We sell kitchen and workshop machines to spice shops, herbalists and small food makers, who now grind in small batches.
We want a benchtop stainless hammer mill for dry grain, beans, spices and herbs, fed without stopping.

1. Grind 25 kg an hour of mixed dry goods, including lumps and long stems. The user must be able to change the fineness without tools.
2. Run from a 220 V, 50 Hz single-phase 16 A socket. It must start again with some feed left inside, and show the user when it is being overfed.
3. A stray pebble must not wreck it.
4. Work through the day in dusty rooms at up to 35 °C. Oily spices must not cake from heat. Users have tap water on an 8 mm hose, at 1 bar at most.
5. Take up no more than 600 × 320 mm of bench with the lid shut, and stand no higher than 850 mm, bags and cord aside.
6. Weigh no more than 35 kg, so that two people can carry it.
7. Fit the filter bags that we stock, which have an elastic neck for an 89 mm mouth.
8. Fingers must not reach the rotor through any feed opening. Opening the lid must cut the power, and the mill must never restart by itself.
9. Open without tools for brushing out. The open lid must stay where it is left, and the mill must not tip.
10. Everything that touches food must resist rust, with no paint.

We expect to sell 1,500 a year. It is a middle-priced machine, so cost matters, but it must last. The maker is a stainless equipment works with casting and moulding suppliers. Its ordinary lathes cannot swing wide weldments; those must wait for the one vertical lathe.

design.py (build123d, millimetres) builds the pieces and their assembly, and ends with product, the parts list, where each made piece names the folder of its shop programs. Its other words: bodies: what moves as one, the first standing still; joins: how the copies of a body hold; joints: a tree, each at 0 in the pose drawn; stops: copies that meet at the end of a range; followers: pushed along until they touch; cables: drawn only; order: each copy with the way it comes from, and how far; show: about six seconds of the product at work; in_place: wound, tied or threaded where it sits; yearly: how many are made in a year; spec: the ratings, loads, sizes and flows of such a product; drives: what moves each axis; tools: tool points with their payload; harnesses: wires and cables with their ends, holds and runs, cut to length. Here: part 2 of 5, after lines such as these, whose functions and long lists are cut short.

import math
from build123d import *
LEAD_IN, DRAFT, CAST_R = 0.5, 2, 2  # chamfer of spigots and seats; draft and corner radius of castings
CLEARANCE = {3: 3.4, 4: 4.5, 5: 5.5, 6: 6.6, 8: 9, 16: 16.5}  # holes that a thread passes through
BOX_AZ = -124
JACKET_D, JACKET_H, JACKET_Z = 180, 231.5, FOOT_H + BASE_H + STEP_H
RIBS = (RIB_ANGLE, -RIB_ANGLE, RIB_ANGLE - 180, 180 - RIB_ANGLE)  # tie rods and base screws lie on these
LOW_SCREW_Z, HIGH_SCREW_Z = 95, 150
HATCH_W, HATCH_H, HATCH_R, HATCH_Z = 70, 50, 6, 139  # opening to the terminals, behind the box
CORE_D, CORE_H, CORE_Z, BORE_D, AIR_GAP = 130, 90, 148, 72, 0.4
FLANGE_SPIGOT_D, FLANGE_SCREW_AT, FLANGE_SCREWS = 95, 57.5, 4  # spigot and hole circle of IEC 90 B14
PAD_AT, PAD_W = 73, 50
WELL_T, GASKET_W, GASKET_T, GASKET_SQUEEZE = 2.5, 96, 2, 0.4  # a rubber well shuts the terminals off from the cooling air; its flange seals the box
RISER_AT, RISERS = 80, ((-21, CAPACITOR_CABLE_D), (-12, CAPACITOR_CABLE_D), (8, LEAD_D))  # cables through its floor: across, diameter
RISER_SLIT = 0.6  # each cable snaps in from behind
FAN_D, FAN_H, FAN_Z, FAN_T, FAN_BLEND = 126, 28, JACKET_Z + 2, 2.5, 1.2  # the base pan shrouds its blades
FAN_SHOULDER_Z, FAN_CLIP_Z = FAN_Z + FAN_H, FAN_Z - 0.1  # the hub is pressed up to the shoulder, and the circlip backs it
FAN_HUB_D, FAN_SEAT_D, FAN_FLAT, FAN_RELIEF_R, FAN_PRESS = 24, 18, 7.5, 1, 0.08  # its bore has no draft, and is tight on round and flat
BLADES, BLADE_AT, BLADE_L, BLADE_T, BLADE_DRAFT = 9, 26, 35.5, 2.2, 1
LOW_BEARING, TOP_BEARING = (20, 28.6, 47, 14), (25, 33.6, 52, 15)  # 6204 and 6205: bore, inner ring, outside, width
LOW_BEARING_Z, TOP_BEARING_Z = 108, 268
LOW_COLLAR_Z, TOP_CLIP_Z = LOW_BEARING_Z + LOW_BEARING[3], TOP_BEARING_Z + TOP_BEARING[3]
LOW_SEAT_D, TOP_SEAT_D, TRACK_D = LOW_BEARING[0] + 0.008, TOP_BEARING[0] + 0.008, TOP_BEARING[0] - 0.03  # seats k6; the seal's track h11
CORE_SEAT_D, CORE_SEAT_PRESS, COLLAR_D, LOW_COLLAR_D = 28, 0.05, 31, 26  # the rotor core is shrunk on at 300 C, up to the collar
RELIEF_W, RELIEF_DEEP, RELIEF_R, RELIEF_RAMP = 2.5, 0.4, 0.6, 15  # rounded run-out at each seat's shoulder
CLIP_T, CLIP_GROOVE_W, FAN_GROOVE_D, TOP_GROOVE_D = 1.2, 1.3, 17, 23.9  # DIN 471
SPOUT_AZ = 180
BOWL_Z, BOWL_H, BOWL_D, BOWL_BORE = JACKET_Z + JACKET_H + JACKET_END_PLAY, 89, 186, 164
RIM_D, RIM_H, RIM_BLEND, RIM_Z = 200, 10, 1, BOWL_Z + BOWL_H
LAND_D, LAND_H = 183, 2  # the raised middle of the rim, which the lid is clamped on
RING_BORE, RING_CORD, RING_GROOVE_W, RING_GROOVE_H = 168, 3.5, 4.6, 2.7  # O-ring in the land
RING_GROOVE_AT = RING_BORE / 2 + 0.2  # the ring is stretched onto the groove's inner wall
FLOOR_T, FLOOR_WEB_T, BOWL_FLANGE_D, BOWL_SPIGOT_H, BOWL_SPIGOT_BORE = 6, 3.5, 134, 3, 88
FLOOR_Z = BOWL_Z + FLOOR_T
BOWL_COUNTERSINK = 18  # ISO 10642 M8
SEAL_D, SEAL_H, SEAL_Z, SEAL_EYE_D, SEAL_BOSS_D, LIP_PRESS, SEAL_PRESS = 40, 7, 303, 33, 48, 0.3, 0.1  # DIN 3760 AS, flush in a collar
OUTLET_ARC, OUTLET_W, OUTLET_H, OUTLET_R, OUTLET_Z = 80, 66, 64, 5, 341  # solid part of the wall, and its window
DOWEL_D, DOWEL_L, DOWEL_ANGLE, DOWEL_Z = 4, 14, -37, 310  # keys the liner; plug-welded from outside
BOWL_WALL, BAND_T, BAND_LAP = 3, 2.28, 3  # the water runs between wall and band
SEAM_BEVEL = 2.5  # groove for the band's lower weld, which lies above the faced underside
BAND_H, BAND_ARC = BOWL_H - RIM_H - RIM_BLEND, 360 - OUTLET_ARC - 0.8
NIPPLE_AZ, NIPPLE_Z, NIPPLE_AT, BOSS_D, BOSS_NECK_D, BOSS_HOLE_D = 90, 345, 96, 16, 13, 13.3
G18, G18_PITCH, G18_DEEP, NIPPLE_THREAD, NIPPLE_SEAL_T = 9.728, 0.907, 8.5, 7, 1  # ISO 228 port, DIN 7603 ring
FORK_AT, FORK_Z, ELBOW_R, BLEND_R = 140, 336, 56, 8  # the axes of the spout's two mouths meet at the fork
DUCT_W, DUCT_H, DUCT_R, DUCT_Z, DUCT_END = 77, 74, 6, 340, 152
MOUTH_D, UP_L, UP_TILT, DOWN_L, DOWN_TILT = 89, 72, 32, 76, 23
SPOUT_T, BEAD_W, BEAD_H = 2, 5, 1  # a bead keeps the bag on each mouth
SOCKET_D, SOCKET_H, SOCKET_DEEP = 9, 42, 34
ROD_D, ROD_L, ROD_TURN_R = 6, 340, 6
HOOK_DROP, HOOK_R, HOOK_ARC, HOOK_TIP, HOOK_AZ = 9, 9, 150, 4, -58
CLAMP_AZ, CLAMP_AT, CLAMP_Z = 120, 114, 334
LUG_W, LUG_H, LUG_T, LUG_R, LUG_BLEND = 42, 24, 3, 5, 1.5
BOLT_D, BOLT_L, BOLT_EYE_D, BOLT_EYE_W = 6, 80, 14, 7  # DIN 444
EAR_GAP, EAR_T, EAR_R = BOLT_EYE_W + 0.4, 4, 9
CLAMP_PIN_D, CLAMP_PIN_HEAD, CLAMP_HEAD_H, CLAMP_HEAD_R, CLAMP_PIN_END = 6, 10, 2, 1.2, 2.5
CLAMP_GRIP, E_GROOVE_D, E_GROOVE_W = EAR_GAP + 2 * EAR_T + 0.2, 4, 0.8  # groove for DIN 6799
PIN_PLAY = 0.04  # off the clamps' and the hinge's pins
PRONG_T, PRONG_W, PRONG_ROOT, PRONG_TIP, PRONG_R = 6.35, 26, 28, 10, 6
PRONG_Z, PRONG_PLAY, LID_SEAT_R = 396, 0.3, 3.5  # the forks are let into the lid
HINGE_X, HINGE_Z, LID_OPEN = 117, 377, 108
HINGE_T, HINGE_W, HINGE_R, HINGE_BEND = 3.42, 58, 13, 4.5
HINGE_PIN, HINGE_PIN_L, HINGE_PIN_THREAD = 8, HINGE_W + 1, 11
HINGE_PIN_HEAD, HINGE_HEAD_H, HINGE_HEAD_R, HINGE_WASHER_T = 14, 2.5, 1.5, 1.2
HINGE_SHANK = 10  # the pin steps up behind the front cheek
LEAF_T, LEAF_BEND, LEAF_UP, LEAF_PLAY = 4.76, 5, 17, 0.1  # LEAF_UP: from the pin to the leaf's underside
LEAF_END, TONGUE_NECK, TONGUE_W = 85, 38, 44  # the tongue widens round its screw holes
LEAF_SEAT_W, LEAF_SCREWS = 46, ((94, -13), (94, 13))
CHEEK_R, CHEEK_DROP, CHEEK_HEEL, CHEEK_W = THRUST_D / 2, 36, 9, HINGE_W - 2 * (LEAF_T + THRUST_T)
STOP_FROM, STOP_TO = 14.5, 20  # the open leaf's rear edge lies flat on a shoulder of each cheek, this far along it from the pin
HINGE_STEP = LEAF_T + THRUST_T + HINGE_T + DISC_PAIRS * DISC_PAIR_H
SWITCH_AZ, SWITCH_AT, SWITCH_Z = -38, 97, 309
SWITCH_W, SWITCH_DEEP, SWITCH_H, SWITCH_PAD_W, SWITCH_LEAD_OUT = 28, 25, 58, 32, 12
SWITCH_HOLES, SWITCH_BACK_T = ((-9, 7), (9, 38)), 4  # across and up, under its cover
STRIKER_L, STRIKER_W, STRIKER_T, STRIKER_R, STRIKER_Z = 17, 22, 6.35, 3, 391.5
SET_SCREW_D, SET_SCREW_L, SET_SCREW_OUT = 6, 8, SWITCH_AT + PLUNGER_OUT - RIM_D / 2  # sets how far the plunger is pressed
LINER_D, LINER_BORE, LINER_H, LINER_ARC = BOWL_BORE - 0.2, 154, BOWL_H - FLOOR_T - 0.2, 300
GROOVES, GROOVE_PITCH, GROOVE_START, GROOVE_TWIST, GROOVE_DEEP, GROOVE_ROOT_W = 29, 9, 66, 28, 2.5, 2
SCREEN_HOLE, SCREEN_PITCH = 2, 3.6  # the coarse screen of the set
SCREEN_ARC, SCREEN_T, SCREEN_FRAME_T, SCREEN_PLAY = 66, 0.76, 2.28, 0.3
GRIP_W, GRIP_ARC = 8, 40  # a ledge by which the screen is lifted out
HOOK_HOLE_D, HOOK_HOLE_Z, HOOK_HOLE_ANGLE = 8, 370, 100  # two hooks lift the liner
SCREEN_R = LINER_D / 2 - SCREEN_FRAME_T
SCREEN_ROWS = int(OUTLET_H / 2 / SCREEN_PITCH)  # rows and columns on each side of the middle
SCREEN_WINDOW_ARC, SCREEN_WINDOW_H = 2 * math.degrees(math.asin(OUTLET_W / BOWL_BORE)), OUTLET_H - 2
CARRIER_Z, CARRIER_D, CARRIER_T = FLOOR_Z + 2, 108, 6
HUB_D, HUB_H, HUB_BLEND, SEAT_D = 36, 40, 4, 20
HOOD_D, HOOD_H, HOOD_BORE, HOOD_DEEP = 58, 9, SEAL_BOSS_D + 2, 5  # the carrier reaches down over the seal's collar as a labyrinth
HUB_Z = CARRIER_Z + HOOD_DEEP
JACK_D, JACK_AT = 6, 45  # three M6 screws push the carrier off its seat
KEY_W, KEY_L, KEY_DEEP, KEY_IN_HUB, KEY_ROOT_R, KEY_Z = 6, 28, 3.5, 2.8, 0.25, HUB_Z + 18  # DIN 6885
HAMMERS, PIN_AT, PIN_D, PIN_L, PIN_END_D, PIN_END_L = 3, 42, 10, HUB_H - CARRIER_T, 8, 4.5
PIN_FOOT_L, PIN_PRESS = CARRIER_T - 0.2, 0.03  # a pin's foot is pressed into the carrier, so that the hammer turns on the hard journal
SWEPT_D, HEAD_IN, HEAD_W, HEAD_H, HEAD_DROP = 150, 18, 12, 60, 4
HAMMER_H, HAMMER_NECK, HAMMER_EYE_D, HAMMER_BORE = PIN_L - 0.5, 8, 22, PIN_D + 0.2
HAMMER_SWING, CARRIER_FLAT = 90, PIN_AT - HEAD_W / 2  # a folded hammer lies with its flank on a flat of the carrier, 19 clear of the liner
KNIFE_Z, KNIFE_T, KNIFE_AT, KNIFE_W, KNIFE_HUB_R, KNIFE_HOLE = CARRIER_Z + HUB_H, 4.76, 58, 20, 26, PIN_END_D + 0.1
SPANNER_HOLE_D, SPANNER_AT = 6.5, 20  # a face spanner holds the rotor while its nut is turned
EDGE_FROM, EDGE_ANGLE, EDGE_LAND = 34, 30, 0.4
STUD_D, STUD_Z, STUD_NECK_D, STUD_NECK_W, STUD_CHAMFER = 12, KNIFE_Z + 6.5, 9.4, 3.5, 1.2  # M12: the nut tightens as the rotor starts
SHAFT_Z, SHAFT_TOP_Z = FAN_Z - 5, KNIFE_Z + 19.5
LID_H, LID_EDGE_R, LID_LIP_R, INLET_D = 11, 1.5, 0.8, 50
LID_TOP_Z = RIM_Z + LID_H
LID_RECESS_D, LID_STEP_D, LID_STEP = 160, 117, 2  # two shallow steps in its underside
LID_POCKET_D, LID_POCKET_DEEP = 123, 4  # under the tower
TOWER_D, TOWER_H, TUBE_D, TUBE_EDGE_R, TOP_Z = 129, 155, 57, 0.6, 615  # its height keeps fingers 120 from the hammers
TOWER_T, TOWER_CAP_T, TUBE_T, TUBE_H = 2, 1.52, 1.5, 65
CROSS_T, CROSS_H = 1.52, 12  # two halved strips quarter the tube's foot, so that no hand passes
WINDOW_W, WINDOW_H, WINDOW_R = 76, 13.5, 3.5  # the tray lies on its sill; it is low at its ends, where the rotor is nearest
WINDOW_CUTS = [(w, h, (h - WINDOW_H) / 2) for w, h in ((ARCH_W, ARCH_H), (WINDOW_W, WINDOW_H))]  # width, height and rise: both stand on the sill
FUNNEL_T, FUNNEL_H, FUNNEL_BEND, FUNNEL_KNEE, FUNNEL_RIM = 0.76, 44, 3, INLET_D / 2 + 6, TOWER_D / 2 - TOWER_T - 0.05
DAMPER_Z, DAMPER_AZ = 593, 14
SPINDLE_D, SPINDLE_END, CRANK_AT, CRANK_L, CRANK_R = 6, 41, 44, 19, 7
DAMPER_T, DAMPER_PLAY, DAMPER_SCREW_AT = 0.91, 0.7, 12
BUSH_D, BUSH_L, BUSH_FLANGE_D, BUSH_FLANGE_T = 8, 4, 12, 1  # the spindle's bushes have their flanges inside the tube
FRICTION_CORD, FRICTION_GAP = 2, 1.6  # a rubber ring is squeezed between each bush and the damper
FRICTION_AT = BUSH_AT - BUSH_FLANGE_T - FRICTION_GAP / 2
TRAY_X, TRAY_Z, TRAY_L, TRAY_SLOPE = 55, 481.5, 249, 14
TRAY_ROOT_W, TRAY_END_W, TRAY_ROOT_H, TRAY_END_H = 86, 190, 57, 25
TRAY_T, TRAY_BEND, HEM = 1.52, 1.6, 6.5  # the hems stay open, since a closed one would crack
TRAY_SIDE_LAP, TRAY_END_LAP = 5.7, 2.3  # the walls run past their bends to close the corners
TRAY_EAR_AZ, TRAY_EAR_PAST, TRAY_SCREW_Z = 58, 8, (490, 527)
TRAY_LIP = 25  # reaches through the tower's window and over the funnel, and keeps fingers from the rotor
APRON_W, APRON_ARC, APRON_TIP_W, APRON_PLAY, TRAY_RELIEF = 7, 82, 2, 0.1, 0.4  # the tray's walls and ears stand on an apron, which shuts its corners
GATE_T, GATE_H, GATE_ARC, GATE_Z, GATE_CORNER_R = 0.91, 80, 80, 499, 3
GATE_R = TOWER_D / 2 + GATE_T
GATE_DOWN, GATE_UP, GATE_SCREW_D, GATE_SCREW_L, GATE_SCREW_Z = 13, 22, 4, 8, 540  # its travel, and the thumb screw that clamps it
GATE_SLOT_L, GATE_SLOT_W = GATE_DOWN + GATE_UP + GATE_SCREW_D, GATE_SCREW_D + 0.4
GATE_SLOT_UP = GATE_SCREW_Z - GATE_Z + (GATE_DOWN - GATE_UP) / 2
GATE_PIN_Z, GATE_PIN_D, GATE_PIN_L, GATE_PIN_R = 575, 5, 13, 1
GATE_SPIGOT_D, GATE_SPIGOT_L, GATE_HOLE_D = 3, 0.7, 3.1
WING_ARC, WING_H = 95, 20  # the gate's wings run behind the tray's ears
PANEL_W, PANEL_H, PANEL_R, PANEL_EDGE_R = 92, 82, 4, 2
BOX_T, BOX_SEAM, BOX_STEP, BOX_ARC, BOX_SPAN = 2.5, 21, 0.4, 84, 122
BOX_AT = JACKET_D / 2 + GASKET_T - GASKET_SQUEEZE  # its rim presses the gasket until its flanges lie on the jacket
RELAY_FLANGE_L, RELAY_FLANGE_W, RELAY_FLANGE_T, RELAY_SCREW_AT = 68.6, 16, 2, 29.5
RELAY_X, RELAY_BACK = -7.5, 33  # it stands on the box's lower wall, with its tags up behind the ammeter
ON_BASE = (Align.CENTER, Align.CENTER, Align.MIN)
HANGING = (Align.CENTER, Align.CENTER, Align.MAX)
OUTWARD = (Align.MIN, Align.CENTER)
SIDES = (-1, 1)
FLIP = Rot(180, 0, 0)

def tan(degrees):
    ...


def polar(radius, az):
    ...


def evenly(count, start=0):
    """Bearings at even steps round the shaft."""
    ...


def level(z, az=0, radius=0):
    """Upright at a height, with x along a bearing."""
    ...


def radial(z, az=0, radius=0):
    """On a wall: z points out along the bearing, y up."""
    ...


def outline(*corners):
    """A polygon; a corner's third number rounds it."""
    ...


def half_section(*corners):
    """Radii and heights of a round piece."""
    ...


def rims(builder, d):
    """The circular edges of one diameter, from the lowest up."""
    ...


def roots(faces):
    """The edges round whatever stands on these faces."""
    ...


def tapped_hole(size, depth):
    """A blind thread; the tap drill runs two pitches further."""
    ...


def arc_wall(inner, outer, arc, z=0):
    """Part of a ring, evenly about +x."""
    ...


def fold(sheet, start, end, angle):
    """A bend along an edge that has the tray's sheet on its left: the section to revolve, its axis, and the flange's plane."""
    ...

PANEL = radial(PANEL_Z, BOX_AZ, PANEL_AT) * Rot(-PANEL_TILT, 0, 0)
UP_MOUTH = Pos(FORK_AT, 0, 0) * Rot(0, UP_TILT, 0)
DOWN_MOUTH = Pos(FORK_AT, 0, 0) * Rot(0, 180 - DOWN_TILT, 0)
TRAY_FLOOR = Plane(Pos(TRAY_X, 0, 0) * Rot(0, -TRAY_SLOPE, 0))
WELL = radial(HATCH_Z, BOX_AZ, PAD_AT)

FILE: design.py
SHAFT_SEATS = (  # ground: diameter, from, to
    (FAN_SEAT_D, SHAFT_Z + 2, FAN_SHOULDER_Z),
    (LOW_SEAT_D, LOW_BEARING_Z - 1, LOW_COLLAR_Z),
    (CORE_SEAT_D + CORE_SEAT_PRESS, CORE_Z, CORE_Z + CORE_H),
    (TOP_SEAT_D, TOP_BEARING_Z, TOP_CLIP_Z),
    (TRACK_D, TOP_CLIP_Z, HUB_Z - 1.5),
    (SEAT_D - 0.01, HUB_Z, KNIFE_Z - 1))  # h6
SHAFT_RELIEFS = (  # the seat's diameter, its shoulder, and the way that it runs from there
    (FAN_SEAT_D, FAN_SHOULDER_Z, -1), (LOW_BEARING[0], LOW_COLLAR_Z, -1), (CORE_SEAT_D, CORE_Z + CORE_H, -1),
    (TOP_BEARING[0], TOP_BEARING_Z, 1), (SEAT_D, HUB_Z, 1))
SHAFT_GROOVES = (  # root, from, width
    (FAN_GROOVE_D, FAN_CLIP_Z - CLIP_GROOVE_W, CLIP_GROOVE_W), (TOP_GROOVE_D, TOP_CLIP_Z, CLIP_GROOVE_W), (STUD_NECK_D, STUD_Z - STUD_NECK_W, STUD_NECK_W))


def relief(d, shoulder, way):
    """Radii and heights of a run-out: down its ramp, along its root and up the shoulder."""
    root, clear, z = d / 2 - RELIEF_DEEP, d / 2 + RELIEF_DEEP, shoulder - SHAFT_Z
    ramp = RELIEF_DEEP / tan(RELIEF_RAMP)
    return [(clear, z + way * (RELIEF_W + ramp)), (root, z + way * (RELIEF_W - ramp)), (root, z, RELIEF_R), (clear, z)]


def make_shaft(grooved=True):
    lead, stud = LOW_BEARING[0] / 2 - 0.1, STUD_D / 2
    fan, low, core, top, track, seat = [((d / 2, start), (d / 2, end)) for d, start, end in SHAFT_SEATS]
    steps = [
        (0, SHAFT_Z), (FAN_SEAT_D / 2 - 1, SHAFT_Z), *fan,  # fan
        (lead, FAN_SHOULDER_Z), (lead, LOW_BEARING_Z - 2), *low,  # lower bearing
        (LOW_COLLAR_D / 2, LOW_COLLAR_Z), (LOW_COLLAR_D / 2, CORE_Z - 3), *core,  # rotor core
        (COLLAR_D / 2, CORE_Z + CORE_H), (COLLAR_D / 2, TOP_BEARING_Z), *top, *track,  # upper bearing and seal
        (TOP_BEARING[0] / 2 - LEAD_IN, HUB_Z), *seat, (SEAT_D / 2 - LEAD_IN, KNIFE_Z - LEAD_IN),  # carrier
        (stud, KNIFE_Z - LEAD_IN), (stud, SHAFT_TOP_Z - STUD_CHAMFER), (stud - STUD_CHAMFER, SHAFT_TOP_Z), (0, SHAFT_TOP_Z)]  # nut
    with BuildPart() as shaft:
        revolve(half_section(*[(r, z - SHAFT_Z) for r, z in steps]), Axis.Z)
        if grooved:
            for place in SHAFT_RELIEFS:
                revolve(half_section(*relief(*place)), Axis.Z, mode=Mode.SUBTRACT)
            with BuildSketch(Plane.XZ):
                for root, z, width in SHAFT_GROOVES:
                    with Locations((root / 2, z - SHAFT_Z)):
                        Rectangle(COLLAR_D, width, align=Align.MIN)
            revolve(axis=Axis.Z, mode=Mode.SUBTRACT)
        with BuildSketch(Plane(radial(KEY_Z - SHAFT_Z, 0, SEAT_D / 2 - KEY_DEEP))):
            SlotOverall(KEY_L, KEY_W, rotation=90)
        extrude(amount=KEY_W, mode=Mode.SUBTRACT)
        fillet(shaft.faces().filter_by(Plane.YZ).edges(), KEY_ROOT_R)
        with BuildSketch():
            with Locations((FAN_FLAT, 0)):
                Rectangle(FAN_SEAT_D, FAN_SEAT_D, align=OUTWARD)
        extrude(amount=FAN_SHOULDER_Z - SHAFT_Z, mode=Mode.SUBTRACT)
    return shaft.part


def fan_bore():
    with BuildSketch() as bore:
        Circle((FAN_SEAT_D - FAN_PRESS) / 2)
        with Locations((FAN_FLAT - FAN_PRESS / 2, 0)):
            Rectangle(FAN_SEAT_D, FAN_SEAT_D, align=OUTWARD, mode=Mode.SUBTRACT)
        with Locations(*[v.center() * 0.95 for v in bore.vertices().group_by(Axis.X)[-1]]):  # round reliefs clear the edges of the shaft's flat
            Circle(FAN_RELIEF_R)
    return bore.face()


def make_fan(bored=True):
    """The blades hang from a disc, and throw the air outward."""
    r, hub, under, bore = FAN_D / 2, FAN_HUB_D / 2, FAN_H - FAN_T, fan_bore()
    with BuildPart() as fan:
        revolve(half_section((0, 0), (hub, 0), (hub + 0.3, under, FAN_BLEND), (r, under), (r - 0.1, FAN_H), (0, FAN_H)), Axis.Z)
        with BuildSketch(Plane(level(under) * FLIP)):
            with PolarLocations(BLADE_AT, BLADES):
                SlotOverall(BLADE_L, BLADE_T, align=OUTWARD)
        extrude(amount=under, taper=BLADE_DRAFT)
        fillet(roots(fan.faces()).filter_by(lambda e: e.length < 2 * BLADE_L), FAN_BLEND)
        if bored:
            extrude(bore, FAN_H, mode=Mode.SUBTRACT)
    return fan.part


# ======== chamber

BOWL_SCREW_PLACES = [level(FLOOR_T, az, FLANGE_SCREW_AT) for az in evenly(FLANGE_SCREWS, BOX_AZ - SPOUT_AZ)]
DOWEL = radial(DOWEL_Z - BOWL_Z, DOWEL_ANGLE, BOWL_D / 2)
MOUTHS = ((DOWN_MOUTH, DOWN_L), (UP_MOUTH, UP_L))


def water_room():
    arc, floor = BAND_ARC - math.degrees(4 * BAND_LAP / BOWL_D), SEAM_BEVEL + BAND_LAP
    with BuildPart() as room:
        extrude(Rot(0, 0, 180) * arc_wall(BOWL_BORE / 2 + BOWL_WALL, RIM_D / 2, arc, floor), BAND_H - BAND_LAP - floor)
        fillet(room.edges(), CAST_R)
    return room.part


def make_bowl(finished=True):
    bore, wall, rim, land, seal, eye = [d / 2 for d in (BOWL_BORE, BOWL_D, RIM_D, LAND_D, SEAL_D, SEAL_EYE_D)]
    boss, hollow, spigot, flange, ledge = SEAL_BOSS_D / 2, BOWL_SPIGOT_BORE / 2, FLANGE_SPIGOT_D / 2 - 0.02, BOWL_FLANGE_D / 2, wall - BAND_T
    shoulder, mouth, web = SEAL_Z - BOWL_Z, SEAL_Z + SEAL_H - BOWL_Z, FLOOR_T - FLOOR_WEB_T
    under, brim, blend = BOWL_H - RIM_H, BOWL_H - LAND_H, 1.5
    body = half_section(
        (boss + 1, FLOOR_T), (boss, FLOOR_T + 1), (boss, mouth - LEAD_IN), (boss - LEAD_IN, mouth),  # collar
        (seal + 0.3, mouth), (seal, mouth - 1), (seal, shoulder), (eye, shoulder), (eye, 0.5), (boss, 0.5), (boss + 1, web, blend),  # seal seat
        (hollow - 1, web, blend), (hollow, -BOWL_SPIGOT_H), (spigot - LEAD_IN, -BOWL_SPIGOT_H), (spigot, LEAD_IN - BOWL_SPIGOT_H),  # spigot
        (spigot, 0), (flange, 0), (flange + 2, web, blend), (bore - 3, web, blend), (bore - 1, 0),  # underside
        (ledge - SEAM_BEVEL, 0), (ledge, SEAM_BEVEL),  # weld groove
        (ledge, under, RIM_BLEND), (rim, under, 3), (rim, brim, CAST_R), (land, brim, RIM_BLEND), (land, BOWL_H),  # rim
        (bore + LEAD_IN, BOWL_H), (bore, BOWL_H - LEAD_IN), (bore, FLOOR_T))  # liner seat
    sunk = ledge - SEAM_BEVEL - 1
    outlet_wall = half_section((sunk, 0), (wall, 0), (wall, under, RIM_BLEND), (wall + 3, under), (wall + 3, under + 1), (sunk, under + 1))
    water = water_room()
    with BuildPart() as bowl:
        revolve(body, Axis.Z)
        with BuildSketch() as step:  # the band's ends are welded against it
            add([arc_wall(ledge - 1, ledge, OUTLET_ARC + 2), arc_wall(ledge - 1, ledge + 1, OUTLET_ARC)])
            fillet([step.vertices().sort_by_distance((*polar(ledge, s * OUTLET_ARC / 2), 0))[0] for s in SIDES], 0.6)
        extrude(amount=under)
        revolve(Rot(0, 0, -OUTLET_ARC / 2) * outlet_wall, Axis.Z, OUTLET_ARC)
        add(water, mode=Mode.SUBTRACT)
        with BuildSketch(Plane(radial(OUTLET_Z - BOWL_Z))):
            RectangleRounded(OUTLET_W, OUTLET_H, OUTLET_R)
        extrude(amount=RIM_D, mode=Mode.SUBTRACT)
        if finished:
            with BuildSketch(Plane.XY.offset(BOWL_H)):
                Circle(RING_GROOVE_AT + RING_GROOVE_W)
                Circle(RING_GROOVE_AT, mode=Mode.SUBTRACT)
            extrude(amount=-RING_GROOVE_H, mode=Mode.SUBTRACT)
            with Locations(*BOWL_SCREW_PLACES):
                CounterSinkHole(CLEARANCE[8] / 2, BOWL_COUNTERSINK / 2, counter_sink_angle=90)
            with Locations(DOWEL):
                Hole(DOWEL_D / 2, DOWEL_L)
    return bowl.part


def make_water_band():
    with BuildPart() as band:
        extrude(Rot(0, 0, 180) * arc_wall(BOWL_D / 2 - BAND_T, BOWL_D / 2, BAND_ARC), BAND_H)
        with Locations(*[radial(NIPPLE_Z - BOWL_Z, s * NIPPLE_AZ - SPOUT_AZ, BOWL_D / 2) for s in SIDES]):
            Hole(BOSS_HOLE_D / 2, 2 * BAND_T)
    return band.part


def make_water_boss():
    with BuildPart() as boss:
        Cylinder(BOSS_D / 2, NIPPLE_AT - BOWL_D / 2, align=HANGING)
        Cylinder(BOSS_NECK_D / 2, G18_DEEP, align=HANGING)
        chamfer([rims(boss, BOSS_D)[-1], rims(boss, BOSS_NECK_D)[0]], LEAD_IN)
        Hole(G18 / 2)  # G1/8 port
    return boss.part


def spout_body(wall=0, past=0):
    """A square duct that blends into the back of a round elbow; with a wall, the room inside it."""
    turn = UP_TILT + DOWN_TILT
    setback = ELBOW_R * tan(turn / 2)
    up, down = UP_MOUTH * level(setback), DOWN_MOUTH * level(setback, 180)
    with BuildPart() as body:
        for start, length in ((up, UP_L), (down, DOWN_L)):
            with BuildSketch(Plane(start)):
                Circle(MOUTH_D / 2 - wall)
            extrude(amount=length - setback + past)
        with BuildSketch(Plane(up)):
            Circle(MOUTH_D / 2 - wall)
        revolve(axis=Axis((up * Pos(ELBOW_R, 0)).position, (0, -1, 0)), revolution_arc=turn)
        with BuildSketch(Plane(radial(DUCT_Z - FORK_Z))):
            RectangleRounded(DUCT_W - 2 * wall, DUCT_H - 2 * wall, DUCT_R - wall)
        extrude(amount=DUCT_END)
        fillet(body.edges(Select.NEW), BLEND_R + wall)
    return body.part


def make_spout():
    r, outside, inside = MOUTH_D / 2, spout_body(), spout_body(SPOUT_T, 1)
    with BuildPart() as spout:
        add(outside)
        for place, end in MOUTHS:
            bead = half_section((r - 1, end - BEAD_W - 1), (r + BEAD_H, end - BEAD_W + BEAD_H), (r + BEAD_H, end, BEAD_H), (r - 1, end))
            revolve(place * bead, Axis(place))
        add(inside, mode=Mode.SUBTRACT)
        Cylinder(BOWL_D / 2, 2 * DUCT_H, mode=Mode.SUBTRACT)
    return spout.part


def make_rod_socket():
    with BuildPart() as socket:
        Cylinder(SOCKET_D / 2, SOCKET_H, align=ON_BASE)
        with Locations((0, 0, SOCKET_H)):
            Hole(ROD_D / 2 + 0.05, SOCKET_DEEP)
    return socket.part


def make_bag_rod():
    with BuildPart() as rod:
        with BuildLine(Plane.XZ):
            up = Line((0, 0), (0, ROD_L))
            over = JernArc(up @ 1, up % 1, ROD_TURN_R, -180)
            down = Line(over @ 1, over @ 1 + over % 1 * HOOK_DROP)
            hook = JernArc(down @ 1, down % 1, HOOK_R, HOOK_ARC)
            Line(hook @ 1, hook @ 1 + hook % 1 * HOOK_TIP)
        with BuildSketch():
            Circle(ROD_D / 2)
        sweep()
    return rod.part


def make_clamp_lug(drilled=True):
    """About its pin, on a pad that follows the chamber's wall."""
    with BuildPart() as lug:
        extrude(Pos(-CLAMP_AT, 0) * arc_wall(BOWL_D / 2, BOWL_D / 2 + LUG_T, 90), LUG_H, both=True)
        with BuildSketch(Plane.YZ):
            RectangleRounded(LUG_W, LUG_H, LUG_R)
        extrude(amount=-CLAMP_AT, mode=Mode.INTERSECT)
        with BuildSketch(Plane.XZ.offset(EAR_GAP / 2), Plane.XZ.offset(-EAR_GAP / 2 - EAR_T)):
            Circle(EAR_R)
            Rectangle(CLAMP_AT - BOWL_D / 2 - LUG_T / 2, 2 * EAR_R, align=(Align.MAX, Align.CENTER))
        extrude(amount=EAR_T)
        fillet(roots(lug.faces()), LUG_BLEND)
        if drilled:
            with Locations(Plane.XZ):
                Hole(CLAMP_PIN_D / 2)
    return lug.part


def make_clamp_pin():
    with BuildPart() as pin:
        Cylinder(CLAMP_PIN_HEAD / 2, CLAMP_HEAD_H, align=ON_BASE)
        fillet(rims(pin, CLAMP_PIN_HEAD)[-1], CLAMP_HEAD_R)
        Cylinder((CLAMP_PIN_D - PIN_PLAY) / 2, CLAMP_GRIP + CLAMP_PIN_END, align=HANGING)
        chamfer(pin.edges().sort_by(Axis.Z)[0], LEAD_IN)
        with BuildSketch(Plane.XY.offset(-CLAMP_GRIP)):
            Circle(CLAMP_PIN_D)
            Circle(E_GROOVE_D / 2, mode=Mode.SUBTRACT)
        extrude(amount=-E_GROOVE_W, mode=Mode.SUBTRACT)
    return pin.part


def channel(width, back, reach, thick, bend):
    """Section of a bent U: its back lies at y = back, and its legs run to y = reach."""
    w, inside = width / 2, back + math.copysign(thick, reach - back)
    return outline((-w, reach), (-w, back, bend + thick), (w, back, bend + thick), (w, reach),
                   (w - thick, reach), (w - thick, inside, bend), (thick - w, inside, bend), (thick - w, reach))


def pin_holes(width, play=0):
    """Place and diameter of the hinge pin's hole in the front and the rear leg of a U."""
    return [(radial(0, s * 90, width / 2), d + play) for s, d in zip(SIDES, (HINGE_PIN, HINGE_SHANK))]


def make_hinge_bracket():
    """Its back is welded to the chamber's wall and up under the rim."""
    wall, top = BOWL_D / 2 - HINGE_X, RIM_Z - RIM_H - HINGE_Z
    root, nose = [tuple(Vector(HINGE_R, up).rotate(Axis.Z, -LID_OPEN))[:2] for up in (STOP_FROM, STOP_TO)]
    cheek = outline((0, top), (wall, top), (wall, -CHEEK_DROP), (-CHEEK_HEEL, -CHEEK_DROP), (nose[0] - 1, nose[1] - 3), nose, (*root, 0.5), (CHEEK_R, 0))
    with BuildPart() as bracket:
        with BuildSketch(Plane.XZ):
            add(cheek)
            Circle(CHEEK_R)
        extrude(amount=CHEEK_W, both=True)
        extrude(Rot(0, 0, -90) * channel(CHEEK_W, wall, STOP_TO, HINGE_T, HINGE_BEND), 2 * CHEEK_DROP, both=True, mode=Mode.INTERSECT)
        for place, d in pin_holes(CHEEK_W):
            with Locations(place):
                Hole(d / 2, HINGE_T)
    return bracket.part


def make_hinge_leaf():
    top, neck, w, end = LEAF_UP + LEAF_T, TONGUE_NECK / 2, TONGUE_W / 2, LEAF_END - HINGE_X
    side = [(-HINGE_R, neck), (-HINGE_R - 2, neck), (-HINGE_R - 6, w), (end, w, LID_SEAT_R)]
    tongue = outline(*side, *[(x, -y, *r) for x, y, *r in reversed(side)])
    with BuildPart() as leaf:
        with BuildSketch(Plane.XZ):
            Rectangle(2 * HINGE_R, top, align=(Align.CENTER, Align.MIN))
            Circle(HINGE_R)
        extrude(amount=HINGE_W, both=True)
        extrude(Plane.YZ * channel(HINGE_W, top, -top, LEAF_T, LEAF_BEND), HINGE_R, both=True, mode=Mode.INTERSECT)
        for place, d in pin_holes(HINGE_W, LEAF_PLAY):
            with Locations(place):
                Hole(d / 2, LEAF_T)
        extrude(level(LEAF_UP) * tongue, LEAF_T)
        with Locations((-HINGE_X, 0, top)), Locations(*LEAF_SCREWS):
            Hole(CLEARANCE[5] / 2)
    return leaf.part


def make_hinge_pin():
    with BuildPart() as pin:
        Cylinder((HINGE_PIN - PIN_PLAY) / 2, HINGE_PIN_L, align=HANGING)
        chamfer(pin.edges().sort_by(Axis.Z)[-1], LEAD_IN)
        with Locations((0, 0, -HINGE_PIN_L)):
            Cylinder((HINGE_SHANK - PIN_PLAY) / 2, HINGE_PIN_L - HINGE_STEP, align=ON_BASE)
            Cylinder(HINGE_PIN_HEAD / 2, HINGE_HEAD_H, align=HANGING)
        fillet(rims(pin, HINGE_PIN_HEAD)[0], HINGE_HEAD_R)
        tapped_hole(5, HINGE_PIN_THREAD)
    return pin.part


def make_switch_pad(drilled=True):
    with BuildPart() as pad:
        with BuildSketch():
            Rectangle(SWITCH_AT, SWITCH_PAD_W, align=(Align.MAX, Align.CENTER))
            with Locations(level(0, 180, SWITCH_AT)):
                Circle(BOWL_D / 2, mode=Mode.SUBTRACT)
        extrude(amount=SWITCH_H)
        if drilled:
            with Locations(Plane.YZ), Locations(*SWITCH_HOLES):
                Hole(2)  # M4
    return pad.part


# ======== liner, screen and hammer rotor

HOOK_HOLES = [radial(HOOK_HOLE_Z - FLOOR_Z, s * HOOK_HOLE_ANGLE, LINER_D / 2) for s in SIDES]


def make_liner(stock=0):
    """An open ring whose slanted teeth lead the material down; the screen slides in behind the lips at its ends."""
    r, lip, pocket_arc = LINER_BORE / 2, SCREEN_R - SCREEN_T - SCREEN_PLAY, SCREEN_ARC + 0.6
    root, mouth = GROOVE_ROOT_W / 2, GROOVE_ROOT_W / 2 + GROOVE_DEEP + 1  # flanks of 45 degrees
    tooth_gap = outline((r - 1, -mouth), (r + GROOVE_DEEP, -root), (r + GROOVE_DEEP, root), (r - 1, mouth))
    groove = Solid.extrude_linear_with_rotation(Pos(0, 0, -1) * tooth_gap, (0, 0, 0), (0, 0, LINER_H + 2), -GROOVE_TWIST)
    with BuildPart() as liner:
        with BuildSketch() as ring:
            add(Rot(0, 0, 180) * arc_wall(r, LINER_D / 2 + stock, LINER_ARC))
            add(arc_wall(lip, LINER_D, pocket_arc), mode=Mode.SUBTRACT)
            fillet([ring.vertices().sort_by_distance((*polar(lip, s * pocket_arc / 2), 0))[0] for s in SIDES], 0.6)
        extrude(amount=LINER_H + stock)
        chamfer(liner.edges().group_by(Axis.Z)[0].sort_by(SortBy.LENGTH)[-1], 1 + stock)  # clears the corner of the bowl's bore
        with PolarLocations(0, GROOVES, GROOVE_START, GROOVES * GROOVE_PITCH):
            add(groove, mode=Mode.SUBTRACT)
        with BuildSketch(Plane(radial(0, DOWEL_ANGLE))):  # drops over the dowel
            SlotOverall(2 * (DOWEL_Z - FLOOR_Z) + DOWEL_D + 1, DOWEL_D + 0.2, rotation=90)
        extrude(amount=LINER_D, mode=Mode.SUBTRACT)
        if not stock:
            with Locations(*HOOK_HOLES):
                Hole(HOOK_HOLE_D / 2, LINER_D - LINER_BORE)
    return liner.part


def make_screen_frame():
    with BuildPart() as frame:
        extrude(arc_wall(SCREEN_R, LINER_D / 2, SCREEN_ARC), LINER_H)
        extrude(arc_wall(SCREEN_R - 1, LINER_D, SCREEN_WINDOW_ARC, OUTLET_Z - FLOOR_Z), SCREEN_WINDOW_H / 2, both=True, mode=Mode.SUBTRACT)
    return frame.part


def make_screen():
    step = math.degrees(SCREEN_PITCH / SCREEN_R)
    holes = [radial(OUTLET_Z - FLOOR_Z + row * SCREEN_PITCH, (k + row % 2 / 2) * step, SCREEN_R)
             for row in range(-SCREEN_ROWS, SCREEN_ROWS + 1) for k in range(-SCREEN_ROWS, SCREEN_ROWS + 1 - row % 2)]  # staggered
    with BuildPart() as screen:
        with BuildSketch(Plane.XZ.rotated((0, 0, -SCREEN_ARC / 2))):
            with Locations((SCREEN_R, 0)):
                Rectangle(SCREEN_T, LINER_H, align=(Align.MAX, Align.MIN))
        revolve(axis=Axis.Z, revolution_arc=SCREEN_ARC)
        with Locations(*holes):
            Hole(SCREEN_HOLE / 2, 2 * SCREEN_T)
    return screen.part


def make_screen_grip():
    with BuildPart() as grip:
        with BuildSketch() as flat:
            add(arc_wall(SCREEN_R - SCREEN_T - GRIP_W, SCREEN_R - SCREEN_T, GRIP_ARC))
            fillet(flat.vertices().group_by(Axis.X)[0], GRIP_W / 2)
        extrude(amount=SCREEN_FRAME_T)
    return grip.part


def carrier_outline(stock=0):
    """A disc with three flats, and an ear for a hammer's pin on each."""
    with BuildSketch() as disc:
        Circle(CARRIER_D / 2 + stock)
        with PolarLocations(CARRIER_FLAT, HAMMERS):
            Rectangle(CARRIER_D, CARRIER_D, align=OUTWARD, mode=Mode.SUBTRACT)
        with PolarLocations(PIN_AT / 2, HAMMERS):
            SlotCenterToCenter(PIN_AT, HAMMER_EYE_D)
        fillet(disc.vertices().filter_by(lambda v: math.hypot(v.X, v.Y) < PIN_AT), 4)
    return disc.face()

def make_carrier():
    with BuildPart() as carrier:
        extrude(carrier_outline(), CARRIER_T)
        Cylinder(HOOD_D / 2, HOOD_H, align=ON_BASE)
        Cylinder(HUB_D / 2, HUB_H, align=ON_BASE)
        fillet(rims(carrier, HUB_D)[0], HUB_BLEND)
        Hole(SEAT_D / 2)
        Hole(HOOD_BORE / 2, HOOD_DEEP)
        fillet([rims(carrier, HOOD_D)[0], rims(carrier, HOOD_BORE)[-1]], 1)
        chamfer(rims(carrier, SEAT_D)[0], LEAD_IN)
        with BuildSketch():
            Rectangle(SEAT_D / 2 + KEY_IN_HUB, KEY_W, align=OUTWARD)  # DIN 6885
        extrude(amount=HUB_H, mode=Mode.SUBTRACT)
        with PolarLocations(PIN_AT, HAMMERS):
            Hole(PIN_END_D / 2)
        with PolarLocations(JACK_AT, HAMMERS, 180 / HAMMERS):
            Hole(JACK_D / 2)
    return carrier.part


PIN_SEATS = (  # ground: diameter, from, to
    (PIN_END_D + PIN_PRESS, LEAD_IN - PIN_FOOT_L, 0), (PIN_D, 0, PIN_L), (PIN_END_D - 0.03, PIN_L, PIN_L + PIN_END_L - LEAD_IN))


def make_hammer_pin():
    tip, top = PIN_END_D / 2 - LEAD_IN, PIN_L + PIN_END_L
    seats = [(d / 2, z) for d, *ends in PIN_SEATS for z in ends]
    with BuildPart() as pin:
        revolve(half_section((0, -PIN_FOOT_L), (tip, -PIN_FOOT_L), *seats, (tip, top), (0, top)), Axis.Z)
    return pin.part


def make_hammer(drilled=True):
    with BuildPart() as hammer:
        with BuildSketch(Plane.XY.offset(-HEAD_DROP)) as head:
            with Locations((HEAD_IN, 0)):
                Rectangle(HEAD_IN, HEAD_W, align=OUTWARD)
            Circle(SWEPT_D / 2 - PIN_AT, mode=Mode.INTERSECT)  # the tip is round about the pin, so it keeps its clearance as it swings
        extrude(amount=HEAD_H)
        with BuildSketch() as neck:
            add(head.sketch_local)
            Circle(HAMMER_EYE_D / 2)
            Rectangle(HEAD_IN, HAMMER_NECK, align=OUTWARD)
            fillet(neck.vertices().filter_by(lambda v: abs(abs(v.Y) - HAMMER_NECK / 2) < 0.01 and v.X < HAMMER_EYE_D / 2), 3)
            if drilled:
                Circle(HAMMER_BORE / 2, mode=Mode.SUBTRACT)
        extrude(amount=HAMMER_H)
        fillet(roots(hammer.faces().filter_by(Plane.YZ)), 1)
    return hammer.part


def make_knife_plate():
    """Three short arms hold the hammer pins; three long ones are knives, bevelled on the leading side."""
    edge, between = KNIFE_W / 2, 180 / HAMMERS
    bevel = Plane.YZ.offset(EDGE_FROM) * outline((edge, EDGE_LAND), (edge, KNIFE_T), (edge - (KNIFE_T - EDGE_LAND) / tan(EDGE_ANGLE), KNIFE_T))
    with BuildPart() as plate:
        with BuildSketch() as flat:
            Circle(KNIFE_HUB_R)
            with PolarLocations(PIN_AT / 2, HAMMERS):
                SlotCenterToCenter(PIN_AT, KNIFE_W)
            with PolarLocations(0, HAMMERS, between):
                Rectangle(KNIFE_AT, KNIFE_W, align=OUTWARD)
            fillet(flat.vertices().filter_by(lambda v: abs(math.hypot(v.X, v.Y) - KNIFE_HUB_R) < 0.01), 3)
        extrude(amount=KNIFE_T)
        Hole(STUD_D / 2 + 0.15)
        with PolarLocations(PIN_AT, HAMMERS):
            Hole(KNIFE_HOLE / 2)
        with PolarLocations(SPANNER_AT, 2):
            Hole(SPANNER_HOLE_D / 2)
        for az in evenly(HAMMERS, between):
            extrude(Rot(0, 0, az) * bevel, KNIFE_AT, mode=Mode.SUBTRACT)
    return plate.part


# ======== lid and feed

TOWER_SCREWS = [(GATE_SCREW_Z, 0), *[(z, s * TRAY_EAR_AZ) for s in SIDES for z in TRAY_SCREW_Z]]
TOWER_HOLES = [radial(z - LID_TOP_Z, az, TOWER_D / 2) for z, az in TOWER_SCREWS]
WINDOW = level(TRAY_Z - LID_TOP_Z) * TRAY_FLOOR.location * radial(WINDOW_H / 2)  # it is cut along the tray's slope


def make_lid():
    with BuildPart() as lid:
        Cylinder(RIM_D / 2, LID_H, align=ON_BASE)
        fillet(rims(lid, RIM_D)[-1], LID_EDGE_R)
        fillet(rims(lid, RIM_D)[0], LID_LIP_R)
        Hole(LID_RECESS_D / 2, LID_STEP)
        Hole(LID_STEP_D / 2, 2 * LID_STEP)
        with Locations((0, 0, LID_H)):
            CounterBoreHole(INLET_D / 2, LID_POCKET_D / 2, LID_POCKET_DEEP)
        fillet([rims(lid, LID_RECESS_D)[-1], rims(lid, LID_STEP_D)[-1], rims(lid, LID_POCKET_D)[0]], 1)
        with BuildSketch(Plane.XY.offset(HINGE_Z + LEAF_UP - RIM_Z)):  # seat of the hinge leaf
            with Locations((LEAF_END, 0)):
                RectangleRounded(HINGE_X - LEAF_END, LEAF_SEAT_W, LID_SEAT_R, align=OUTWARD)
        extrude(amount=LID_H, mode=Mode.SUBTRACT)
        with BuildSketch(Plane.XY.offset(PRONG_Z - RIM_Z)):  # seats of the clamp forks
            with Locations(*[level(0, s * CLAMP_AZ, CLAMP_AT - PRONG_ROOT) for s in SIDES]):
                RectangleRounded(PRONG_ROOT, PRONG_W + 2 * PRONG_PLAY, LID_SEAT_R, align=OUTWARD)
        extrude(amount=LID_H, mode=Mode.SUBTRACT)
        with Locations(*LEAF_SCREWS):
            Hole(2.5)  # M5
    return lid.part


def make_clamp_fork():
    """About the bolt, which lies in the root of its slot."""
    w, slot = PRONG_W / 2, CLEARANCE[BOLT_D]
    plate = outline((-PRONG_ROOT, -w, LID_SEAT_R), (PRONG_TIP, -w, PRONG_R), (PRONG_TIP, w, PRONG_R), (-PRONG_ROOT, w, LID_SEAT_R))
    with BuildPart() as fork:
        with BuildSketch() as flat:
            add(plate)
            with Locations((-BOLT_D / 2, 0)):
                SlotOverall(PRONG_ROOT, slot, align=OUTWARD, mode=Mode.SUBTRACT)
            fillet([flat.vertices().sort_by_distance((PRONG_TIP, s * slot / 2, 0))[0] for s in SIDES], 2)  # leads the bolt in
        extrude(amount=PRONG_T)
    return fork.part


def make_striker():
    """Its set screw presses the lid switch's plunger."""
    with BuildPart() as striker:
        with BuildSketch():
            RectangleRounded(2 * STRIKER_L, STRIKER_W, STRIKER_R)
            with Locations((-RIM_D / 2, 0)):
                Circle(RIM_D / 2, mode=Mode.SUBTRACT)
        extrude(amount=STRIKER_T)
        with Locations((SET_SCREW_OUT, 0)):
            Hole(SET_SCREW_D / 2)  # M6
    return striker.part


def make_tower():
    r = TOWER_D / 2
    with BuildPart() as tower:
        with BuildSketch():
            Circle(r)
            Circle(r - TOWER_T, mode=Mode.SUBTRACT)
        extrude(amount=TOWER_H)
        with BuildSketch(Plane(WINDOW)):
            for w, h, rise in WINDOW_CUTS:
                with Locations((0, rise)):
                    RectangleRounded(w, h, WINDOW_R)
        extrude(amount=r / 2, both=True, mode=Mode.SUBTRACT)
        with Locations(*TOWER_HOLES):
            Hole(CLEARANCE[4] / 2, 2 * TOWER_T)
    return tower.part


def make_tower_cap():
    with BuildPart() as cap:
        with BuildSketch():
            Circle(TOWER_D / 2)
            Circle(TUBE_D / 2 + 0.1, mode=Mode.SUBTRACT)
        extrude(amount=TOWER_CAP_T)
    return cap.part


def make_funnel():
    knee, rim = FUNNEL_KNEE, FUNNEL_RIM
    slope = math.atan2(FUNNEL_H, rim - knee)
    outside = [(INLET_D / 2, 0), (knee, 0, FUNNEL_BEND + FUNNEL_T), (rim, FUNNEL_H)]
    inside = [(rim - FUNNEL_T * math.sin(slope), FUNNEL_H + FUNNEL_T * math.cos(slope)),
              (knee - FUNNEL_T * math.tan(slope / 2), FUNNEL_T, FUNNEL_BEND), (INLET_D / 2, FUNNEL_T)]
    with BuildPart() as funnel:
        revolve(half_section(*outside, *inside), Axis.Z)
    return funnel.part


def make_top_tube():
    with BuildPart() as tube:
        with BuildSketch():
            Circle(TUBE_D / 2)
            Circle(TUBE_D / 2 - TUBE_T, mode=Mode.SUBTRACT)
        extrude(amount=TUBE_H)
        fillet(tube.edges().group_by(Axis.Z)[-1], TUBE_EDGE_R)
        with Locations(radial(DAMPER_Z - TOP_Z + TUBE_H)):
            Hole(BUSH_D / 2)
    return tube.part


def make_tube_cross():
    """One of the two strips; the other stands upside down across it."""
    with BuildPart() as strip:
        Box(TUBE_D - 2 * TUBE_T - 0.1, CROSS_T, CROSS_H, align=ON_BASE)
        Box(CROSS_T + 0.1, 2 * CROSS_T, CROSS_H / 2, align=ON_BASE, mode=Mode.SUBTRACT)
    return strip.part


def make_damper_spindle():
    with BuildPart() as spindle:
        with BuildLine():
            FilletPolyline((SPINDLE_END, 0, 0), (-CRANK_AT, 0, 0), (-CRANK_AT, 0, -CRANK_L), radius=CRANK_R)
        with BuildSketch(Plane.YZ.offset(SPINDLE_END)):
            Circle(SPINDLE_D / 2)
        sweep()
        with GridLocations(2 * DAMPER_SCREW_AT, 0, 2, 1):
            Hole(1.5)  # M3
    return spindle.part


def make_damper():
    with BuildPart() as damper:
        with BuildSketch():
            Circle(TUBE_D / 2 - TUBE_T - DAMPER_PLAY)
            with PolarLocations(FRICTION_AT - FRICTION_GAP / 2, 2):  # these notches press the friction rings on the bushes
                Rectangle(BUSH_FLANGE_D, BUSH_FLANGE_D, align=OUTWARD, mode=Mode.SUBTRACT)
            with GridLocations(2 * DAMPER_SCREW_AT, 0, 2, 1):
                Circle(CLEARANCE[3] / 2, mode=Mode.SUBTRACT)
        extrude(amount=DAMPER_T)
    return damper.part


def off_tower(gap, az):
    """A place in the plane of the tray's floor, at a distance from the tower's wall."""
    x, y = polar(TOWER_D / 2 + gap, az)
    return (x - TRAY_X) / math.cos(math.radians(TRAY_SLOPE)), y


def make_tray_apron():
    """It is welded round the tower, flush with the window's sill."""
    tip, knee = TRAY_EAR_AZ + 2, APRON_ARC / 2
    with BuildPart() as apron:
        with BuildSketch():
            with BuildLine():
                for gap, az in ((0, tip), (APRON_W, knee)):
                    ThreePointArc(off_tower(gap, -az), off_tower(gap, 0), off_tower(gap, az))
                for s in SIDES:
                    Polyline(off_tower(0, s * tip), off_tower(APRON_TIP_W, s * tip), off_tower(APRON_W, s * knee))
            make_face()
        extrude(amount=TRAY_T)
    return apron.part


def make_tray():
    """One folded sheet about the tower's axis: a sloping floor, three upright walls with hems, and two ears that lie on the tower."""
    floor, lip_w, end_w = TRAY_FLOOR, WINDOW_W / 2 - WINDOW_R, TRAY_END_W / 2
    bend = TRAY_BEND + TRAY_T
    root, corner = (0, -TRAY_ROOT_W / 2), (TRAY_L - bend, -end_w)
    root_h, side_h, end_h = TRAY_ROOT_H - bend, TRAY_END_H - bend, TRAY_END_H - bend + 0.5  # the walls' flats, above their bends
    along = floor.from_local_coords(corner) - floor.from_local_coords(root)
    ahead, up, ear_out = Vector(along.X, along.Y).normalized(), Vector(0, 0, 1), Vector(*polar(1, -TRAY_EAR_AZ))
    upright = floor.z_dir.get_angle(Vector(-along.Y, along.X))
    ear_angle = 90 - TRAY_EAR_AZ - math.degrees(math.atan2(along.Y, along.X))
    shoulder = [(math.sqrt((TOWER_D / 2 + 0.5) ** 2 - y**2) - TRAY_X, -y) for y in (lip_w, TRAY_ROOT_W / 2 - 2)]  # follows the tower

    def on_apron(point):
        return point - up * (floor.to_local_coords(point).Z / floor.z_dir.Z - APRON_PLAY)

    with BuildPart() as tray:
        extrude(floor * outline((-TRAY_LIP, 0), (-TRAY_LIP, -lip_w), *shoulder, root, corner, (TRAY_L, -end_w), (TRAY_L, 0)), TRAY_T)

        # side wall and its hem
        section, axis, wall = fold(floor, root, corner, upright)
        revolve(section, axis, upright)
        inside = wall.origin + wall.z_dir * TRAY_T
        knee = wall.origin + ahead * ((TOWER_D / 2 - inside.dot(ear_out)) / ahead.dot(ear_out) + bend * tan(ear_angle / 2))
        far = wall.origin + along + along.normalized() * TRAY_SIDE_LAP
        foot, end, end_top, top = [Vector(*tuple(wall.to_local_coords(p))[:2]) for p in (on_apron(knee), far, far + up * side_h, knee + up * root_h)]
        slit = (-TRAY_RELIEF, foot.Y), (-TRAY_RELIEF, 0), (0, 0)
        extrude(wall * outline(*slit, *[(p.X, p.Y) for p in (end, end_top, top, foot)]), TRAY_T)
        hem_from = top + (end_top - top).normalized() * 3
        section, axis, hem = fold(wall, hem_from, end_top, -180)
        revolve(section, axis, 180)
        with BuildSketch(hem):
            Rectangle((end_top - hem_from).length, HEM, align=(Align.MIN, Align.MAX))
        extrude(amount=TRAY_T)

        # ear
        section, axis, ear = fold(wall, foot, top, -ear_angle)
        revolve(section, axis, ear_angle)
        ear_h, ear_end = (top - foot).length, ear.to_local_coords(Vector()).Y - TRAY_EAR_PAST
        toe = ear.to_local_coords(on_apron(ear.from_local_coords((0, ear_end)))).X
        extrude(ear * outline((0, 0), (toe, ear_end), (ear_h, ear_end), (ear_h, 0)), TRAY_T)
        with Locations(*[radial(z - TRAY_Z, -TRAY_EAR_AZ, TOWER_D / 2) for z in TRAY_SCREW_Z]):
            Hole(CLEARANCE[4] / 2, 3 * TRAY_T)

        # end wall and its hem
        section, axis, end_wall = fold(floor, (TRAY_L, -end_w), (TRAY_L, 0), 90 - TRAY_SLOPE)
        revolve(section, axis, 90 - TRAY_SLOPE)
        with BuildSketch(end_wall):
            with Locations((-TRAY_END_LAP, 0)):
                Rectangle(end_w + TRAY_END_LAP, end_h, align=(Align.MIN, Align.MAX))
        extrude(amount=TRAY_T)
        section, axis, hem = fold(end_wall, (-TRAY_END_LAP, -end_h), (end_w, -end_h), -180)
        revolve(section, axis, 180)
        with BuildSketch(hem):
            Rectangle(end_w + TRAY_END_LAP, HEM, align=(Align.MIN, Align.MAX))
        extrude(amount=TRAY_T)

        mirror(about=Plane.XZ)
    return tray.part


def make_gate():
    """Its lower edge follows the tray's floor, so that it shuts right across."""
    with BuildPart() as gate:
        extrude(arc_wall(TOWER_D / 2, GATE_R, GATE_ARC), GATE_H)
        fillet(gate.edges().group_by(Axis.Z)[-1].filter_by(GeomType.LINE), GATE_CORNER_R)
        extrude(arc_wall(TOWER_D / 2, GATE_R, WING_ARC), WING_H, both=True)
        split(bisect_by=Plane((GATE_R, 0, 0), z_dir=TRAY_FLOOR.z_dir))
        with BuildSketch(Plane(radial(GATE_SLOT_UP))):
            SlotOverall(GATE_SLOT_L, GATE_SLOT_W, rotation=90)
        extrude(amount=TOWER_D, mode=Mode.SUBTRACT)
        with Locations(radial(GATE_PIN_Z - GATE_Z, 0, GATE_R)):
            Hole(GATE_HOLE_D / 2, 2 * GATE_T)
    return gate.part


def make_gate_pin():
    with BuildPart() as pin:
        Cylinder(GATE_PIN_D / 2, GATE_PIN_L, align=ON_BASE)
        fillet(rims(pin, GATE_PIN_D)[-1], GATE_PIN_R)
        Cylinder(GATE_SPIGOT_D / 2, GATE_SPIGOT_L, align=HANGING)
    return pin.part


# ======== control box

BOX_COLUMN = PANEL.inverse() * level(0, BOX_AZ)
BOX_SCREW_PLACES = [BOX_COLUMN * radial(z, a, BOX_AT + BOX_T) for a in RIBS[:2] for z in (LOW_SCREW_Z, HIGH_SCREW_Z)]
RELAY_SEAT = Pos(RELAY_X, BOX_T - PANEL_H / 2 - RELAY_BACK * tan(DRAFT), -RELAY_BACK) * Rot(-90 - DRAFT, 0, 0)
RELAY_SCREW_PLACES = [RELAY_SEAT * Pos(s * RELAY_SCREW_AT, 0, -BOX_T - BOX_STEP) * FLIP for s in SIDES]


def gasket_room():
    with BuildPart() as room:
        with BuildSketch(Plane(BOX_COLUMN * Rot(0, 0, 180))):
            Circle(BOX_AT)
            Rectangle(2 * JACKET_D, GASKET_W + 1, mode=Mode.INTERSECT)
        extrude(amount=BOWL_Z)
    return room.part


def box_footprint(outer, span, depth=100):
    """A shell on the jacket, as high as the box."""
    with BuildPart() as shell:
        extrude(BOX_COLUMN * arc_wall(JACKET_D / 2, outer, BOX_ARC), BOWL_Z)
        with BuildSketch():
            Rectangle(JACKET_D, PANEL_H + 2 * BOX_STEP)
        extrude(amount=-depth, taper=-DRAFT, mode=Mode.INTERSECT)
        Box(span, 2 * PANEL_H, depth, align=HANGING, mode=Mode.INTERSECT)
    return shell.part


WELL_COLUMN = WELL.inverse() * level(0, BOX_AZ)
WELL_ROOM = (HATCH_W - 2 * WELL_T, HATCH_H - 2 * WELL_T, HATCH_R - WELL_T)
RISER_HOLES = [(Pos(x, -HATCH_H / 2, math.sqrt(RISER_AT**2 - x**2) - PAD_AT) * Rot(90, 0, 0), d - GASKET_SQUEEZE) for x, d in RISERS]


def make_terminal_well():
    """It is pushed through the jacket's hatch over the frame's pad, and the box squeezes its flange."""
    flange = WELL.inverse() * PANEL * box_footprint(JACKET_D / 2 + GASKET_T, GASKET_W)
    pad_w = PAD_W - GASKET_SQUEEZE
    with BuildPart() as well:
        with BuildSketch(Plane.XY.offset(-WELL_T)):
            RectangleRounded(HATCH_W, HATCH_H, HATCH_R)
        extrude(amount=HATCH_W)
        with Locations(WELL_COLUMN * Rot(0, 0, 180)):
            Cylinder(JACKET_D / 2 + GASKET_T, BOWL_Z, align=ON_BASE, mode=Mode.INTERSECT)
        add(flange)
        with BuildSketch():
            RectangleRounded(*WELL_ROOM)
        extrude(amount=HATCH_W, mode=Mode.SUBTRACT)
        Box(pad_w, WELL_ROOM[1], WELL_T, align=HANGING, mode=Mode.SUBTRACT)  # its back wall grips the pad's flanks
        with Locations((0, 0, -GASKET_SQUEEZE)):
            Box(pad_w, HATCH_H, WELL_T, align=HANGING, mode=Mode.SUBTRACT)
        for place, d in RISER_HOLES:
            with Locations(place):
                Hole(d / 2, 2 * WELL_T)
                Box(RISER_SLIT, 2 * d, 2 * WELL_T, align=(Align.CENTER, Align.MAX, Align.MAX), mode=Mode.SUBTRACT)
    return well.part
